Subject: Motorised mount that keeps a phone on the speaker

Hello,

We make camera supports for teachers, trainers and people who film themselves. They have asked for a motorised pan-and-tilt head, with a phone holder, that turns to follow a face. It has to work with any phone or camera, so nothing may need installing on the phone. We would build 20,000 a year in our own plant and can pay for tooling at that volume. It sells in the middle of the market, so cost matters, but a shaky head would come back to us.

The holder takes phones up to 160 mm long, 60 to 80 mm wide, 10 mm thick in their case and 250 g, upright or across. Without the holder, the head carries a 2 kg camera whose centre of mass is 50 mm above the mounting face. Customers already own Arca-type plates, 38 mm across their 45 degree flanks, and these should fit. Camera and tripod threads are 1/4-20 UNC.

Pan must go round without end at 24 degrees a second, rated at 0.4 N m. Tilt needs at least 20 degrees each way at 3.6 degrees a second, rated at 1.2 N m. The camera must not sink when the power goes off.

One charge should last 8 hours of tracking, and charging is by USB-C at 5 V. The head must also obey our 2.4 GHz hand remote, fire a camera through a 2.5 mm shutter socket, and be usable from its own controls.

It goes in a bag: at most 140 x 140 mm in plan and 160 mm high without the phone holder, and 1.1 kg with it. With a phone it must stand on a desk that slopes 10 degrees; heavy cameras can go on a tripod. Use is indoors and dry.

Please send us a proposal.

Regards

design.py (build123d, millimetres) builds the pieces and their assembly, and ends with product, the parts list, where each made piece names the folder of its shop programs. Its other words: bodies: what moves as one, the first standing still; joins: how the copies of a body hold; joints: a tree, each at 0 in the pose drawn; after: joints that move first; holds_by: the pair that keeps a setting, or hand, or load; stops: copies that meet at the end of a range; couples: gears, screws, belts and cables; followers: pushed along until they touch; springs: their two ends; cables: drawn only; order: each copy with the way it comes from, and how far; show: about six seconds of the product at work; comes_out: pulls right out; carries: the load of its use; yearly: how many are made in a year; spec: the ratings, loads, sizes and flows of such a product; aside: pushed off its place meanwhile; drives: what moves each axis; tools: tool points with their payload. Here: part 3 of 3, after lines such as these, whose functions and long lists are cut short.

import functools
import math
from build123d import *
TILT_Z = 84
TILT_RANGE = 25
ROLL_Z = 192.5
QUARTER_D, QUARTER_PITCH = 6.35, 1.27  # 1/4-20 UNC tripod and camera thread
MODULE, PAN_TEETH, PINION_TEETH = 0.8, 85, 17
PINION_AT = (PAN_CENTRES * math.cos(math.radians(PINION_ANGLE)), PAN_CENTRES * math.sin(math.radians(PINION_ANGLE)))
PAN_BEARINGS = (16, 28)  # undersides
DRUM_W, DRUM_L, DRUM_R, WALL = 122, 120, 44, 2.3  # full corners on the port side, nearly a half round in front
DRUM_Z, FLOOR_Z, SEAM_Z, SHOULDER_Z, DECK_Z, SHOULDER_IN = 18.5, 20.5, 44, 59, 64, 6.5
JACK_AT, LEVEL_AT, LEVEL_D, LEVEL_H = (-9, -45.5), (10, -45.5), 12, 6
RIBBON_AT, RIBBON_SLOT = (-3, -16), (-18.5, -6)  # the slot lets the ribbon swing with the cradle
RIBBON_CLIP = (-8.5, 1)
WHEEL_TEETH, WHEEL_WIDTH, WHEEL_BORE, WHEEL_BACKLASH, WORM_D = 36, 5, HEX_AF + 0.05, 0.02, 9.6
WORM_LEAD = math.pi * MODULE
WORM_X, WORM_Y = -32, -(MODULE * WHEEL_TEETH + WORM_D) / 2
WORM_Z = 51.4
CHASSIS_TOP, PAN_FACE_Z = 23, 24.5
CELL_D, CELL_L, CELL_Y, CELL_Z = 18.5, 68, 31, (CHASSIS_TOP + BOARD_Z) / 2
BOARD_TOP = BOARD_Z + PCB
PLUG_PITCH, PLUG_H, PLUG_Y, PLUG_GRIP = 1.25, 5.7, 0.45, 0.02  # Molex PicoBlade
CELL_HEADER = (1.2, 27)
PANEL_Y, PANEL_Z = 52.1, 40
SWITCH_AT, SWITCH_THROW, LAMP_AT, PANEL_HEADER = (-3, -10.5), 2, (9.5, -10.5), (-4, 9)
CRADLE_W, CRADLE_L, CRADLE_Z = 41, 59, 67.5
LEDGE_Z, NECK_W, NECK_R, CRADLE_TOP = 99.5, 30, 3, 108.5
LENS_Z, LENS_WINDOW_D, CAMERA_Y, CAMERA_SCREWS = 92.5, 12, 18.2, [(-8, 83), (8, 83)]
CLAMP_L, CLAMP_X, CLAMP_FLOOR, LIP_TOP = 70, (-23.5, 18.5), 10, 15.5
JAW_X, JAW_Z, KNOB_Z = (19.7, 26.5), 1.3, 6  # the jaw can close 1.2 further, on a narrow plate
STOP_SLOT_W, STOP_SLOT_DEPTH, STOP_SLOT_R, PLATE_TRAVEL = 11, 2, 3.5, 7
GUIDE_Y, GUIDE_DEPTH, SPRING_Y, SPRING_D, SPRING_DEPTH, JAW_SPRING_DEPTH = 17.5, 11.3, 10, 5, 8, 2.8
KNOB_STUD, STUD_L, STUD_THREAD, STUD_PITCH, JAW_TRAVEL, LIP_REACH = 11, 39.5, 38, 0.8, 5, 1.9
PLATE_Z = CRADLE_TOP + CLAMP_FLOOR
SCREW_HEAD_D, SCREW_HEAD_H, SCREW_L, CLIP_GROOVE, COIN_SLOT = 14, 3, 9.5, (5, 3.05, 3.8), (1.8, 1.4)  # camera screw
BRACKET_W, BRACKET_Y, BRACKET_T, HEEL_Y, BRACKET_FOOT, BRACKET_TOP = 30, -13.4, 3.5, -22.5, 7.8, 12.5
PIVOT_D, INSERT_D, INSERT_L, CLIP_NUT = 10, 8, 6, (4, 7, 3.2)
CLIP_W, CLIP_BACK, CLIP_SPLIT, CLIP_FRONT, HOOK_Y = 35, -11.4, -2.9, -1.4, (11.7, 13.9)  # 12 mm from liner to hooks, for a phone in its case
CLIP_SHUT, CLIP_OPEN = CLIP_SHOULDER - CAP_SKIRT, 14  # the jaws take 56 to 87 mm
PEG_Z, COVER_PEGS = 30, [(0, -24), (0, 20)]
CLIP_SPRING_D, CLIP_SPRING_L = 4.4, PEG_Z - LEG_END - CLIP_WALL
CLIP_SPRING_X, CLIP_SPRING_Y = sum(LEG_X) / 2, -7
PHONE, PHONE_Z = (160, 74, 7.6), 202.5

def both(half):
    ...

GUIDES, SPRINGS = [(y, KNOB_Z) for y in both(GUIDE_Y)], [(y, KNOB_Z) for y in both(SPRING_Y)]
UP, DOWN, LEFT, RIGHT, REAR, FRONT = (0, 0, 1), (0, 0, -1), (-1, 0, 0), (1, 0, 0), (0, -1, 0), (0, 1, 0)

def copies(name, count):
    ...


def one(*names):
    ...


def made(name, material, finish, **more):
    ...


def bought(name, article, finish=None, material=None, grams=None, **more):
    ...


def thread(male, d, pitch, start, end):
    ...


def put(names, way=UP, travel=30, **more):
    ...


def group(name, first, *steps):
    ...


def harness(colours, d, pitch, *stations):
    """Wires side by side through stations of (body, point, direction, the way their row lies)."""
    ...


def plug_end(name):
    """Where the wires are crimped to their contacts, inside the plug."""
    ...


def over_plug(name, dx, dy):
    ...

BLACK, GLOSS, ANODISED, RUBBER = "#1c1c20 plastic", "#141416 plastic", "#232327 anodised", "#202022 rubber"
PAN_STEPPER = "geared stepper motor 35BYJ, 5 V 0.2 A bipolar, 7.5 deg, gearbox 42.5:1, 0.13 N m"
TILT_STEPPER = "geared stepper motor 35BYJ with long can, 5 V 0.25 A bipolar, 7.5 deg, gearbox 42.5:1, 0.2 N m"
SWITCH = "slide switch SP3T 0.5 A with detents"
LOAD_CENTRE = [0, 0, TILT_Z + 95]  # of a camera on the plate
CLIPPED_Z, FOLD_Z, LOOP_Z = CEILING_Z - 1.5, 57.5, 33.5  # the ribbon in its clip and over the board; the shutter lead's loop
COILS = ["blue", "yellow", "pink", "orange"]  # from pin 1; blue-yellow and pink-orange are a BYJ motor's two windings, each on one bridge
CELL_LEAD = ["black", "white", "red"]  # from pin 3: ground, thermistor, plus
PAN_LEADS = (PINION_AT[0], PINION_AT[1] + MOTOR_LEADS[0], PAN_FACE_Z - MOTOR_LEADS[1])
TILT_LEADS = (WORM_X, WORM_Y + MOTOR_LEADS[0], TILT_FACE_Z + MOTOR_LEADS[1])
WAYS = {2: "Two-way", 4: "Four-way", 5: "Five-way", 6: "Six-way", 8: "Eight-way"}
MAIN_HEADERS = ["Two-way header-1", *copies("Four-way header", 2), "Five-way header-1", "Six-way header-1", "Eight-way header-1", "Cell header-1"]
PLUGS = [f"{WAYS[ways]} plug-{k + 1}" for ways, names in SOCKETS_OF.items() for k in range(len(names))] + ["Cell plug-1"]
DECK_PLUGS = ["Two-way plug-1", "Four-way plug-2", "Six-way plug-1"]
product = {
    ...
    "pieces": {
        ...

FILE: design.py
        **made("Pan gear", "acetal (POM)", "white plastic"),
        **made("Pan pinion", "sintered steel", "steel"),
        **made("Drum", "ABS", BLACK),
        **made("Chassis", "PA6-GF30", "dark grey plastic"),
        **made("Cell pad", "foam", "dark grey foam"),
        **made("Deck", "PC-ABS", GLOSS),
        **made("Port label", "PC", "#2c2c30 plastic"),
        **made("Motor mount", "PA6-GF30", "dark grey plastic"),
        **made("Bearing retainer", "PA6-GF30", "dark grey plastic"),
        **made("Worm", "free-cutting steel 11SMnPb30", "steel"),
        **made("Worm wheel", "phosphor bronze", "bronze"),
        **made("Wheel spacer", "aluminium 6061-T6", "aluminium"),
        **made("Tilt shaft", "aluminium 7075-T6", "aluminium"),
        **made("Limit vane", "ABS", BLACK),
        **made("Cradle back", "PA6-GF30", BLACK),
        **made("Cradle front", "PA6-GF30", BLACK),
        **made("Lens window", "PC", "clear"),
        **made("Fascia", "ABS", GLOSS),
        **made("Display window", "PC", "clear"),
        **made("Keypad", "silicone", "grey rubber"),
        **made("Switch cap", "ABS", "grey plastic"),
        **made("Main board", "FR4", "green plastic"),
        **made("Panel board", "FR4", "green plastic"),
        **made("Port board", "FR4", "green plastic"),
        **made("Clamp body", "aluminium 6063-T6", ANODISED),
        **made("Clamp jaw", "aluminium 6063-T6", ANODISED),
        **made("Jaw spring", "spring steel", "steel"),
        **made("Clamp stud", "cold-heading steel C10C", "zinc steel", threads=[thread(True, 5, STUD_PITCH, (0, 0, -STUD_L), (0, 0, STUD_THREAD - STUD_L))]),
        **made("Clamp knob", "ABS", BLACK),
        **made("Plate", "aluminium 6063-T6", ANODISED),
        **made("Plate pad", "rubber", RUBBER),
        **made("Camera screw", "cold-heading steel C10C", "nickel", threads=[thread(True, QUARTER_D, QUARTER_PITCH, (0, 0, CLIP_GROOVE[2]), (0, 0, SCREW_L))]),
        **made("Clip bracket", "PA6-GF30", BLACK),
        **made("Keyed washer", "steel DC01", "blackened steel"),
        **made("Clip body", "PC-ABS", BLACK),
        **made("Clip cover", "PC-ABS", BLACK),
        **made("Clip slider", "PC-ABS", BLACK),
        **made("Clip spring", "spring steel", "steel"),
        **made("Jaw pad", "rubber", RUBBER),
        **made("Clip liner", "rubber", RUBBER),
        **made("Clip knob", "ABS", BLACK),
        **{name: {"bought": "TAPPING 2.9x9.5"} for name in ("Chassis screw", "Board screw", "Case screw", "Mount screw", "Retainer screw", "Tilt motor screw", "Clamp screw")},
        **{name: {"bought": "TAPPING 2.2x6"} for name in ("Port screw", "Panel screw", "Module screw")},
        **bought("Cradle screw", "TAPPING 2.2x13", "blackened steel"),
        # Foot, pan motor, wheel, vane, ledge and stop screws and the end bolts have a nylon locking patch
        **bought("Foot screw", "ISO7045 M3x8"),
        **bought("Pan motor screw", "ISO7045 M3x5"),
        **bought("Motor insert", "INSERT M3x4"),
        **bought("Wheel screw", "ISO4026 M3x4"),
        **bought("Vane screw", "ISO7045 M2x5"),
        **bought("Drag ring", "ORING 18x3"),
        **bought("Ledge screw", "ISO4762 M3x20", "stainless steel"),
        **bought("Stop screw", "ISO4762 M3x4", "stainless steel"),
        **bought("End bolt", "ISO4762 M6x12", "stainless steel"),
        **bought("Stud clip", "DIN6799 3.2"),
        **bought("Clip bolt", "ISO4017 M4x14"),
        **bought("Clip nut", "ISO4032 M4"),
        **bought("Locknut", "ISO7040 M6"),
        **bought("Washer", "ISO7089 M6"),
        **bought("Wide washer", "washer 6.4 x 16 x 1.6", "stainless steel", "stainless steel 304"),
        **bought("Wave washer", "wave spring washer 8.5 x 12, 3 turns, 4.3 free, 60 N at 2", "steel", "stainless spring steel 301", 0.3),
        **bought("Friction washer", "NYLON M10", BLACK),
        **bought("Circlip", "circlip DIN 471 8 x 0.8", "blackened steel", "spring steel", flexible=True),
        **bought("Worm bush", "oil-filled bush 4 x 6 x 4", "bronze", "sintered bronze"),
        **bought("Ribbon clip", "self-adhesive flat cable clip 10 x 8", "white plastic", "PA6"),
        **bought("Guide pin", "ISO2338 4x18"),
        **bought("E-clip", "DIN6799 5"),
        **bought("Bracket insert", "knurled heat-set insert 1/4-20 x 6", "brass", "brass C360", threads=[thread(False, QUARTER_D, QUARTER_PITCH, (0, 0, 0), (0, 0, INSERT_L))]),
        **{f"{name} bearing {ring}": {"bought": f"BEARING {size}"} for name, size in (("Pan", 608), ("Worm", 698), ("Left", 6001), ("Right", 6900)) for ring in ("inner", "outer")},
        **bought("Motor", PAN_STEPPER, "zinc steel", "steel", 68),
        **bought("Motor shaft", PAN_STEPPER, "brass", "brass", 2),
        **bought("Tilt motor", TILT_STEPPER, "zinc steel", "steel", 76),
        **bought("Tilt motor shaft", TILT_STEPPER, "brass", "brass", 2),
        **bought("Cell", "lithium-ion cell 18650, 3.7 V 3000 mAh, with protection circuit, thermistor and lead", "#2f6fc0 plastic", "steel", 47),
        **{f"{word} {part}": {"bought": f"PicoBlade {ways}-way keyed {part} 1 A", "finish": "ivory plastic", "material": "PA6"} for ways, word in WAYS.items() for part in ("header", "plug")},
        **bought("Cell header", "JST PH 3-way keyed header 2 A", "ivory plastic", "PA6"),
        **bought("Cell plug", "JST PH 3-way keyed plug 2 A", "ivory plastic", "PA6"),
        **bought("Limit switch", "slotted optical switch ITR9608", "black plastic", "PC", 0.7),
        **bought("USB socket", "USB-C receptacle, 6 pins, 5 V 3 A", "stainless steel", "stainless steel 304", 0.6),
        **bought("Shutter socket", "panel jack socket 2.5 mm", "nickel", "brass", 2, threads=[thread(True, 5, 0.5, (0, 0, -1), (0, 0, 3))]),
        **bought("Socket nut", "knurled nut M5 x 0.5", "chrome", "brass", threads=[thread(False, 5, 0.5, (0, 0, 0), (0, 0, 2.6))]),
        **bought("Level", "bull's-eye level 12 x 6", "#b9d98c plastic", "acrylic", 0.8),
        **bought("Display", "LCD module 26 x 12, I2C, 3.3 V 5 mA", "#9db39a plastic", "glass", 2),
        **bought("Slide switch", SWITCH, "steel", "steel", 0.4),
        **bought("Switch slider", SWITCH, "black plastic", "PA6", 0.1),
        **bought("Vision module", "face-tracking camera module, UART, 5 V 0.1 A", "#16301f plastic", "FR4", 4),
        **bought("Phone", "smartphone 160 x 74 x 7.6", "#6b9db0 paint", "glass", 167, prop=True),
        **bought("Phone camera", "smartphone 160 x 74 x 7.6", "#23222e plastic", "glass", 2, prop=True),
    },
    "bodies": {
        "foot": one("Foot", "Foot pad", "Spindle", "Pan gear", "Wave washer", "Washer", "Locknut") + copies("Foot screw", 3) + copies("Pan bearing inner", 2),
        "drum": one("Drum", "Chassis", "Deck", "Cell", "Main board", "Port board", "USB socket", "Port label", "Fascia", "Panel board", "Display", "Display window", "Keypad",
                    "Slide switch", "Shutter socket", "Socket nut", "Level", "Ribbon clip", "Motor mount", "Worm bearing outer", "Bearing retainer", "Worm bush",
                    "Left bearing outer", "Right bearing outer", "Motor", "Tilt motor")
                + MAIN_HEADERS + ["Five-way header-2", "Eight-way header-2"] + PLUGS
                + [copy for name in ("Pan bearing outer", "Motor insert", "Pan motor screw", "Tilt motor screw", "Retainer screw", "Port screw", "Limit switch") for copy in copies(name, 2)]
                + [copy for name in ("Chassis screw", "Board screw", "Panel screw", "Case screw", "Mount screw") for copy in copies(name, 4)] + copies("Cell pad", 3),
        "pinion": one("Pan pinion", "Motor shaft"),
        "worm": one("Worm", "Worm bearing inner", "Circlip", "Tilt motor shaft"),
        "switch": one("Switch slider", "Switch cap"),
        "cradle": one("Cradle back", "Cradle front", "Tilt shaft", "Worm wheel", "Limit vane", "Left bearing inner", "Right bearing inner", "Wide washer", "Vision module",
                      "Lens window", "Clamp body", "Wheel spacer", "Wheel screw", "Drag ring", "Vane screw") + ["Washer-2"] + copies("Cradle screw", 3)
                  + [copy for name in ("End bolt", "Ledge screw", "Module screw", "Clamp screw", "Jaw spring") for copy in copies(name, 2)],
        "clamp knob": one("Clamp knob", "Clamp stud", "Stud clip"),
        "clamp jaw": one("Clamp jaw") + copies("Guide pin", 2),
        "plate": one("Plate", "Camera screw", "E-clip", "Clip bracket", "Bracket insert", "Friction washer") + copies("Stop screw", 2) + copies("Plate pad", 6),
        "clip": one("Clip body", "Clip nut", "Clip cover", "Clip liner", "Jaw pad", "Keyed washer") + copies("Clip spring", 2),
        "clip knob": one("Clip knob", "Clip bolt"),
        "slider": ["Clip slider-1", "Jaw pad-2"],
        "phone": one("Phone", "Phone camera"),
    },

    "joins": [
        *[[a + "-1", b + "-1", "glue"] for a, b in (("Foot pad", "Foot"), ("Port label", "Drum"), ("Display window", "Fascia"), ("Level", "Deck"), ("Lens window", "Cradle front"),
                                                   ("Clip liner", "Clip cover"), ("Jaw pad", "Clip cover"), ("Ribbon clip", "Deck"))],
        ["Pan pinion-1", "Motor shaft-1", "glue"],  # retaining compound; the flats carry the torque
        ["Jaw pad-2", "Clip slider-1", "glue"], ["Cell pad-1", "Chassis-1", "glue"], ["Cell pad-2", "Chassis-1", "glue"], ["Cell pad-3", "Main board-1", "glue"],
        *[[pad, "Plate-1", "glue"] for pad in copies("Plate pad", 6)],
        *[[pin, "Clamp jaw-1", "press"] for pin in copies("Guide pin", 2)],
        ["Worm bearing inner-1", "Worm-1", "press"],  # against the collar, so that the worm has no end float
        # What is pressed in plastic is also shut in, by a shoulder on one side and its shaft, a wall or the retainer on the other
        *[[copy, "Chassis-1", "press"] for copy in copies("Pan bearing outer", 2)],
        *[[a + "-1", b + "-1", "press"] for a, b in (("Left bearing outer", "Deck"), ("Right bearing outer", "Deck"), ("Worm bearing outer", "Motor mount"), ("Worm bush", "Deck"))],
        *[[copy, "Chassis-1", "press"] for copy in copies("Motor insert", 2)], ["Bracket insert-1", "Clip bracket-1", "press"],
        *[[plug, plug.replace("plug", "header"), "press"] for plug in PLUGS],  # friction locks that a hand undoes
        *[[copy, "Main board-1", "solder"] for copy in MAIN_HEADERS + copies("Limit switch", 2)],
        *[[copy, "Panel board-1", "solder"] for copy in ("Eight-way header-2", "Display-1", "Slide switch-1")],
        *[[copy, "Port board-1", "solder"] for copy in ("Five-way header-2", "USB socket-1")],
        ["Clip cover-1", "Clip body-1", "weld"],
        ["Clamp knob-1", "Clamp stud-1", "overmould"], ["Clip knob-1", "Clip bolt-1", "overmould"],
    ],
    "joints": [
        {"name": "pan", "type": "hinge", "on": "foot", "moves": "drum", "at": [0, 0, PAN_BEARINGS[1]], "axis": UP},
        {"name": "pinion", "type": "hinge", "on": "drum", "moves": "pinion", "at": [*PINION_AT, PAN_FACE_Z], "axis": UP},
        {"name": "tilt", "type": "hinge", "on": "drum", "moves": "cradle", "at": [0, 0, TILT_Z], "axis": RIGHT, "range": both(TILT_RANGE)},
        {"name": "worm", "type": "hinge", "on": "drum", "moves": "worm", "at": [WORM_X, WORM_Y, TILT_Z], "axis": UP},
        {"name": "switch", "type": "slide", "on": "drum", "moves": "switch", "at": [-SWITCH_AT[0], PANEL_Y + 3, PANEL_Z + SWITCH_AT[1]], "axis": RIGHT, "range": both(SWITCH_THROW),
         "holds_by": one("Slide switch", "Switch slider")},
        {"name": "clamp knob", "type": "screw", "on": "cradle", "moves": "clamp knob", "at": [CLAMP_X[1], 0, CRADLE_TOP + KNOB_Z], "axis": RIGHT, "pitch": STUD_PITCH,
         "range": [0, 360 * JAW_TRAVEL / STUD_PITCH]},
        {"name": "clamp jaw", "type": "slide", "on": "cradle", "moves": "clamp jaw", "at": [JAW_X[0], 0, CRADLE_TOP + KNOB_Z], "axis": RIGHT, "range": [0, JAW_TRAVEL]},
        # The plate slides between its two stop screws; with the jaw wide open it lifts out
        {"name": "plate", "type": "slide", "on": "cradle", "moves": "plate", "at": [0, 0, PLATE_Z], "axis": FRONT, "range": both(PLATE_TRAVEL), "after": {"clamp knob": 180},
         "holds_by": one("Clamp jaw", "Plate")},
        # The empty clip turns all round; a phone goes in upright or across
        {"name": "roll", "type": "hinge", "on": "plate", "moves": "clip", "at": [0, BRACKET_Y, ROLL_Z], "axis": FRONT, "after": {"phone": -100, "clip jaw": CLIP_SHUT, "clip knob": 90},
         "holds_by": one("Friction washer", "Clip body")},
        {"name": "clip knob", "type": "screw", "on": "clip", "moves": "clip knob", "at": [0, CLIP_BACK, ROLL_Z], "axis": REAR, "pitch": 0.7, "range": [0, 2880], "comes_out": True},
        {"name": "clip jaw", "type": "slide", "on": "clip", "moves": "slider", "at": [0, CLIP_SPRING_Y, ROLL_Z], "axis": UP, "range": [CLIP_SHUT, CLIP_OPEN],
         "after": {"phone": -100}},
        {"name": "phone", "type": "slide", "on": "clip", "moves": "phone", "at": [0, 5, PHONE_Z], "axis": RIGHT, "range": [-100, 16], "comes_out": True,
         "holds_by": one("Jaw pad", "Phone")},
    ],
    "stops": [
        {"joint": "clamp knob", "at": 360 * JAW_TRAVEL / STUD_PITCH, "between": one("Stud clip", "Clamp body")},
        *[{"joint": "switch", "at": at, "between": one("Switch slider", "Slide switch")} for at in both(SWITCH_THROW)],
        *[{"joint": "plate", "at": at, "between": [screw, "Clamp body-1"]} for at, screw in zip((PLATE_TRAVEL, -PLATE_TRAVEL), copies("Stop screw", 2))],
        *[{"joint": "clip jaw", "at": at, "between": one("Clip slider", "Clip body")} for at in (CLIP_SHUT, CLIP_OPEN)],
    ],
    "couples": [
        {"follows": "pinion", "drive": "pan", "ratio": PAN_TEETH / PINION_TEETH, "between": one("Pan pinion", "Pan gear")},
        {"follows": "worm", "drive": "tilt", "ratio": WHEEL_TEETH, "between": one("Worm", "Worm wheel")},
    ],
    "followers": [{"joint": "clamp jaw", "between": one("Clamp jaw", "Clamp knob"), "toward": 1}],
    "springs": [
        *[{"copy": copy, "from": ["cradle", [CLAMP_X[1] - SPRING_DEPTH, y, CRADLE_TOP + z]], "to": ["clamp jaw", [JAW_X[0] + JAW_SPRING_DEPTH, y, CRADLE_TOP + z]]}
          for copy, (y, z) in zip(copies("Jaw spring", 2), SPRINGS)],
        *[{"copy": copy, "from": ["clip", [x, CLIP_SPRING_Y, ROLL_Z + PEG_Z]], "to": ["slider", [x, CLIP_SPRING_Y, ROLL_Z + PEG_Z - CLIP_SPRING_L]]}
          for copy, x in zip(copies("Clip spring", 2), both(CLIP_SPRING_X))],
    ],
    # Pan: 0.13 N m x 5 x 0.9 through the spur gears. Tilt: 0.2 N m x 36 x 0.31 through the greased worm and its bush, less the ring's drag.
    "drives": [
        {"joint": "pan", "by": one("Motor", "Motor shaft"), "rated": 0.4, "peak": 0.58, "speed": 24},
        {"joint": "tilt", "by": one("Tilt motor", "Tilt motor shaft"), "rated": 1.2, "peak": 2, "speed": 3.6, "brake": True},
    ],
    "tools": [{"on": "Plate-1", "at": LOAD_CENTRE, "payload_kg": 2}],
    # Rails: VBUS 5 V from the USB-C port to the 0.6 A charger beside it, which feeds VBAT by the five-wire port harness and reads the cell's thermistor.
    #        VBAT 3.7 V from the protected cell, by the cell lead with its thermistor wire, through a 3 A fuse and the load switch; 1.9 A lasting, 2.3 A at most.
    #        +5V 1 A from the boost converter, for both motor drivers and the vision module. +3V3 0.15 A for controller, radio and panel.
    # Pan and tilt motors: one TB6612 each (1.2 A a bridge; 0.2 and 0.25 A a coil), by their four-wire leads. Neither has an encoder; steps are counted.
    # Tilt limits: two slotted optical switches on the main board, into controller inputs.
    # Vision module: supply and serial line by the brown six-wire ribbon, clipped under the deck, with a loop over the tilt shaft for its 50 degrees.
    # Display, keys, lamp and slide switch: by the eight-wire panel harness. Off opens the load switch, which cuts both drives.
    # Shutter socket: a transistor on the main board, by two wires.
    # The three leads of the deck have service loops and 100 to 150 mm of free length: it stands on its left side by the drum while they are plugged in.
    "cables": [
        *harness(CELL_LEAD, 1.3, 2, ("drum", (-CELL_L / 2, CELL_Y - 1, CELL_Z + 3), LEFT, FRONT), ("drum", (-CELL_L / 2 - 6.5, CELL_Y - 2, 45), UP, FRONT),
                 ("drum", (-CELL_L / 2, CELL_HEADER[1] + 1, BOARD_TOP + 2.3), RIGHT, FRONT), ("drum", (CELL_HEADER[0] - 8.3, CELL_HEADER[1], BOARD_TOP + 2.3), RIGHT, FRONT)),
        *harness(COILS, 0.9, PLUG_PITCH, ("drum", plug_end("pan"), UP, FRONT), ("drum", over_plug("pan", 3.8, 0), RIGHT, FRONT), ("drum", (54.5, -22.5, 55), DOWN, FRONT),
                 ("drum", (54.5, -22.5, 46), DOWN, FRONT), ("drum", (52, -10, PAN_LEADS[2]), FRONT, UP), ("drum", (40, 9, PAN_LEADS[2]), LEFT, FRONT), ("drum", PAN_LEADS, REAR, LEFT)),
        *harness(COILS, 0.9, PLUG_PITCH, ("drum", plug_end("tilt"), UP, FRONT), ("drum", over_plug("tilt", -4.5, 0), LEFT, FRONT), ("drum", (-20, 20.5, 59.5), LEFT, FRONT),
                 ("drum", (-44, 18.5, 57.5), LEFT, FRONT), ("drum", (-50, 18.5, 51), DOWN, FRONT), ("drum", (-50, 18.5, 41), DOWN, FRONT),
                 ("drum", (-44, 18.5, TILT_LEADS[2]), RIGHT, FRONT), ("drum", (-38, 18.5, TILT_LEADS[2]), RIGHT, FRONT), ("drum", TILT_LEADS, REAR, RIGHT)),
        *harness(["red", "black", "white", "green", "yellow", "blue", "orange", "grey"], 0.9, PLUG_PITCH, ("drum", plug_end("panel"), UP, RIGHT),
                 ("drum", over_plug("panel", 0, 4.5), FRONT, RIGHT), ("drum", (13, 37.5, 55), (-0.6, 0.6, -0.6), RIGHT), ("drum", plug_end("panel end"), FRONT, RIGHT)),
        *harness(["white", "red", "red", "black", "black"], 0.9, PLUG_PITCH, ("drum", plug_end("port"), UP, RIGHT), ("drum", over_plug("port", -0.5, -4), REAR, RIGHT),
                 ("drum", (12.9, -36.4, 56), (-0.4, -0.5, -0.8), RIGHT), ("drum", (8.9, -41.3, 52.3), (-0.4, -0.9, -0.1), RIGHT), ("drum", plug_end("port end"), DOWN, RIGHT)),
        *harness(["white", "black"], 0.9, PLUG_PITCH, ("drum", plug_end("shutter"), UP, RIGHT), ("drum", over_plug("shutter", -4.5, 0), LEFT, FRONT),
                 ("drum", (JACK_AT[0], -27, 52), DOWN, FRONT), ("drum", (JACK_AT[0], -29, 39), DOWN, FRONT), ("drum", (-14, -29.5, LOOP_Z), LEFT, FRONT),
                 ("drum", (-29, -29.5, LOOP_Z), LEFT, FRONT), ("drum", (-33.5, -34, LOOP_Z), REAR, LEFT), ("drum", (-29, -38.5, LOOP_Z), RIGHT, REAR),
                 ("drum", (-14, -38.5, LOOP_Z), RIGHT, REAR), ("drum", (JACK_AT[0], -38, 39), UP, REAR), ("drum", (JACK_AT[0], -37.5, 50.5), UP, RIGHT),
                 ("drum", (JACK_AT[0], JACK_AT[1] + 3.5, 55), REAR, RIGHT)),
        *harness(["#8a4a22"] * 6, 0.9, 1, ("drum", plug_end("camera"), UP, RIGHT), ("drum", (1.5, -2.5, 58.5), FRONT, RIGHT), ("drum", (2.5, 15, FOLD_Z), FRONT, RIGHT),
                 ("drum", (3, 38, FOLD_Z), FRONT, RIGHT), ("drum", (-2.75, 43.75, FOLD_Z), LEFT, FRONT), ("drum", (RIBBON_CLIP[0], 38, FOLD_Z), REAR, LEFT),
                 ("drum", (RIBBON_CLIP[0], 22, FOLD_Z), REAR, LEFT), ("drum", (RIBBON_CLIP[0], 18, FOLD_Z - 4), DOWN, LEFT), ("drum", (RIBBON_CLIP[0], 18, 43), DOWN, LEFT),
                 ("drum", (RIBBON_CLIP[0], 13.75, 38.75), REAR, LEFT), ("drum", (RIBBON_CLIP[0], 9.5, 43), UP, LEFT), ("drum", (RIBBON_CLIP[0], 9.5, CLIPPED_Z - 4), UP, LEFT),
                 ("drum", (RIBBON_CLIP[0], 5.5, CLIPPED_Z), REAR, LEFT), ("drum", (RIBBON_CLIP[0], -3, CLIPPED_Z), REAR, LEFT),
                 ("drum", (RIBBON_AT[0] - 1, RIBBON_AT[1] + 4, CLIPPED_Z), (0.3, -1, 0), LEFT), ("drum", (*RIBBON_AT, DECK_Z - 0.5), UP, LEFT),
                 ("cradle", (RIBBON_AT[0], RIBBON_AT[1] + 0.5, CRADLE_Z + 1), UP, LEFT), ("cradle", (RIBBON_AT[0], -14, TILT_Z), UP, LEFT), ("cradle", (-1.5, -2, 96.5), FRONT, LEFT),
                 ("cradle", (0, 9.4, 86.5), DOWN, LEFT), ("cradle", (0, CAMERA_Y - 5.2, 82.5), FRONT, LEFT)),
    ],
    "order": [
        {"put": ["Foot-1"]}, put("Pan gear-1"), put("Spindle-1"), put(copies("Foot screw", 3), DOWN, 15), put("Foot pad-1", DOWN, 10),
        group("chassis", "Chassis-1", put(["Pan bearing inner-1", "Pan bearing outer-1"], DOWN, 15), put(["Pan bearing inner-2", "Pan bearing outer-2"]), put(copies("Motor insert", 2)),
              put("Drum-1", DOWN, 40), put(copies("Chassis screw", 4), DOWN, 15)),
        put("@chassis", UP, 50), put("Wave washer-1"), put("Washer-1"), put("Locknut-1"),
        group("pan motor", ["Motor-1", "Motor shaft-1"], put("Pan pinion-1", DOWN, 15)),
        put("@pan motor", UP, 45), put(copies("Pan motor screw", 2)),
        put(copies("Cell pad", 2)), put("Cell-1"),
        group("main board", "Main board-1", put(MAIN_HEADERS + copies("Limit switch", 2)), put("Cell pad-3", DOWN)),
        put("@main board"), put(copies("Board screw", 4)),
        group("port board", "Port board-1", put(["Five-way header-2", "USB socket-1"])),
        put("@port board"), put(copies("Port screw", 2)),
        group("panel", "Panel board-1", put("Eight-way header-2", REAR), put("Eight-way plug-2", REAR), put("Display-1", FRONT), put(one("Slide switch", "Switch slider"), FRONT),
              put("Switch cap-1", FRONT), put("Keypad-1", FRONT), put("Fascia-1", FRONT), put(copies("Panel screw", 4), REAR), put("Display window-1", FRONT)),
        put("@panel", UP, 45), put("Cell plug-1", LEFT, 10), put([plug for plug in PLUGS if plug not in ("Cell plug-1", "Eight-way plug-2", *DECK_PLUGS)], UP, 10),
        group("worm", "Worm-1", put(one("Worm bearing inner", "Worm bearing outer"), DOWN, 15), put("Circlip-1", DOWN, 10)),
        group("wheel", "Worm wheel-1", put("Drag ring-1", RIGHT, 15)),
        group("cradle front", "Cradle front-1", put("Vision module-1", REAR), put(copies("Module screw", 2), REAR), put("Lens window-1", FRONT)),
        group("deck", "Deck-1", put("Shutter socket-1", DOWN), put("Socket nut-1"), put("Level-1"), put("Ribbon clip-1", DOWN), put("Worm bush-1", DOWN, 60),
              put(one("Right bearing inner", "Right bearing outer"), RIGHT),
              {"put": ["@wheel"], "path": [[-5.3, 0, 0], [0, 0, -60]]},  # its ring holds it on the axis for the shaft
              put("Tilt shaft-1", LEFT, 110), put("Wheel spacer-1", LEFT), put(one("Left bearing inner", "Left bearing outer"), LEFT),
              put("Wide washer-1", LEFT), put("End bolt-1", LEFT), put("Washer-2", RIGHT), put("End bolt-2", RIGHT), put("Wheel screw-1", DOWN, 45),
              put("Limit vane-1", DOWN, 45), put("Vane screw-1", DOWN, 45),
              put("@cradle front", FRONT, 70),  # the ribbon is laid over the shaft, in view, before the back shuts it in
              put("Cradle back-1", REAR, 70), put(copies("Cradle screw", 3), REAR, 40), put(copies("Ledge screw", 2)),
              put("Motor mount-1", DOWN), put(copies("Mount screw", 4), DOWN), put("@worm", DOWN, 55, lead=WORM_LEAD, at=[WORM_X, WORM_Y, WORM_Z]),
              put("Bearing retainer-1", DOWN, 15), put(copies("Retainer screw", 2), DOWN, 15), put(one("Tilt motor", "Tilt motor shaft"), DOWN), put(copies("Tilt motor screw", 2), DOWN)),
        put(DECK_PLUGS, UP, 10), put("@deck", UP, 50), put(copies("Case screw", 4), DOWN, 40),
        put("Port label-1", REAR),  # it sticks below the seam only, so that the deck lifts off behind it
        group("jaw", "Clamp jaw-1", put(copies("Guide pin", 2), LEFT, 15)),
        put("Clamp body-1"), put(copies("Clamp screw", 2)), put(copies("Jaw spring", 2), RIGHT), put("@jaw", RIGHT),
        group("clamp knob", "Clamp stud-1", put("Clamp knob-1", RIGHT)),  # both knobs are moulded on, not pushed on
        put("@clamp knob", RIGHT, 40), put("Stud clip-1", UP, 15),
        group("clip", "Clip body-1", put("Clip nut-1", FRONT), put(copies("Clip spring", 2), FRONT), put("Clip slider-1", FRONT), put("Jaw pad-2", DOWN, 15), put("Clip cover-1", FRONT),
              put("Clip liner-1", FRONT), put("Jaw pad-1", UP, 15)),
        group("clip knob", "Clip bolt-1", put("Clip knob-1", REAR)),
        group("plate", "Plate-1", put(copies("Plate pad", 6)), put(copies("Stop screw", 2), DOWN), put("Camera screw-1", DOWN), {"put": ["E-clip-1"], "path": [[0, -9.5, 0], [0, 0, 10]]}),
        group("bracket", "Clip bracket-1", put("Bracket insert-1", DOWN), put("Friction washer-1", FRONT), put("@clip", FRONT), put("Keyed washer-1", REAR), put("@clip knob", REAR),
              put("@plate", DOWN)),
        {"put": ["@bracket"], "path": [[2.3, 0, 0], [0, 0, 30]],  # with the knob undone, as in use
         "aside": {copy: [4.8, 0, 0] for copy in one("Clamp jaw", "Clamp knob", "Clamp stud", "Stud clip") + copies("Guide pin", 2)}},
        put(one("Phone", "Phone camera"), LEFT, 110),
    ],
    "show": [
        {"move": {"pan": -60, "tilt": 9}, "seconds": 2.5, "steady": True},
        {"move": {"pan": 48, "tilt": TILT_RANGE}, "seconds": 4.5, "steady": True},
        {"move": {"pan": 84, "tilt": 20}, "seconds": 1.5, "steady": True},
    ],
    "carries": [{"on": ["Plate-1"], "newtons": 20}],
    "spec": {
        "size": [None, DRUM_L, None],
        "grams": 855 + 50,
        "mates": [["Spindle-1", "1/4-20"], ["Camera screw-1", "1/4-20"]],
        "volts": 3.7, "watts": 1.1, "run_hours": 8,  # the mean while tracking, with a motor running a sixth of the time
        "loads": [{"on": "Plate-1", "newtons": 20, "at": LOAD_CENTRE}, {"joint": "tilt", "newton_metres": 1.2}, {"joint": "pan", "newton_metres": 0.4}],
    },
}
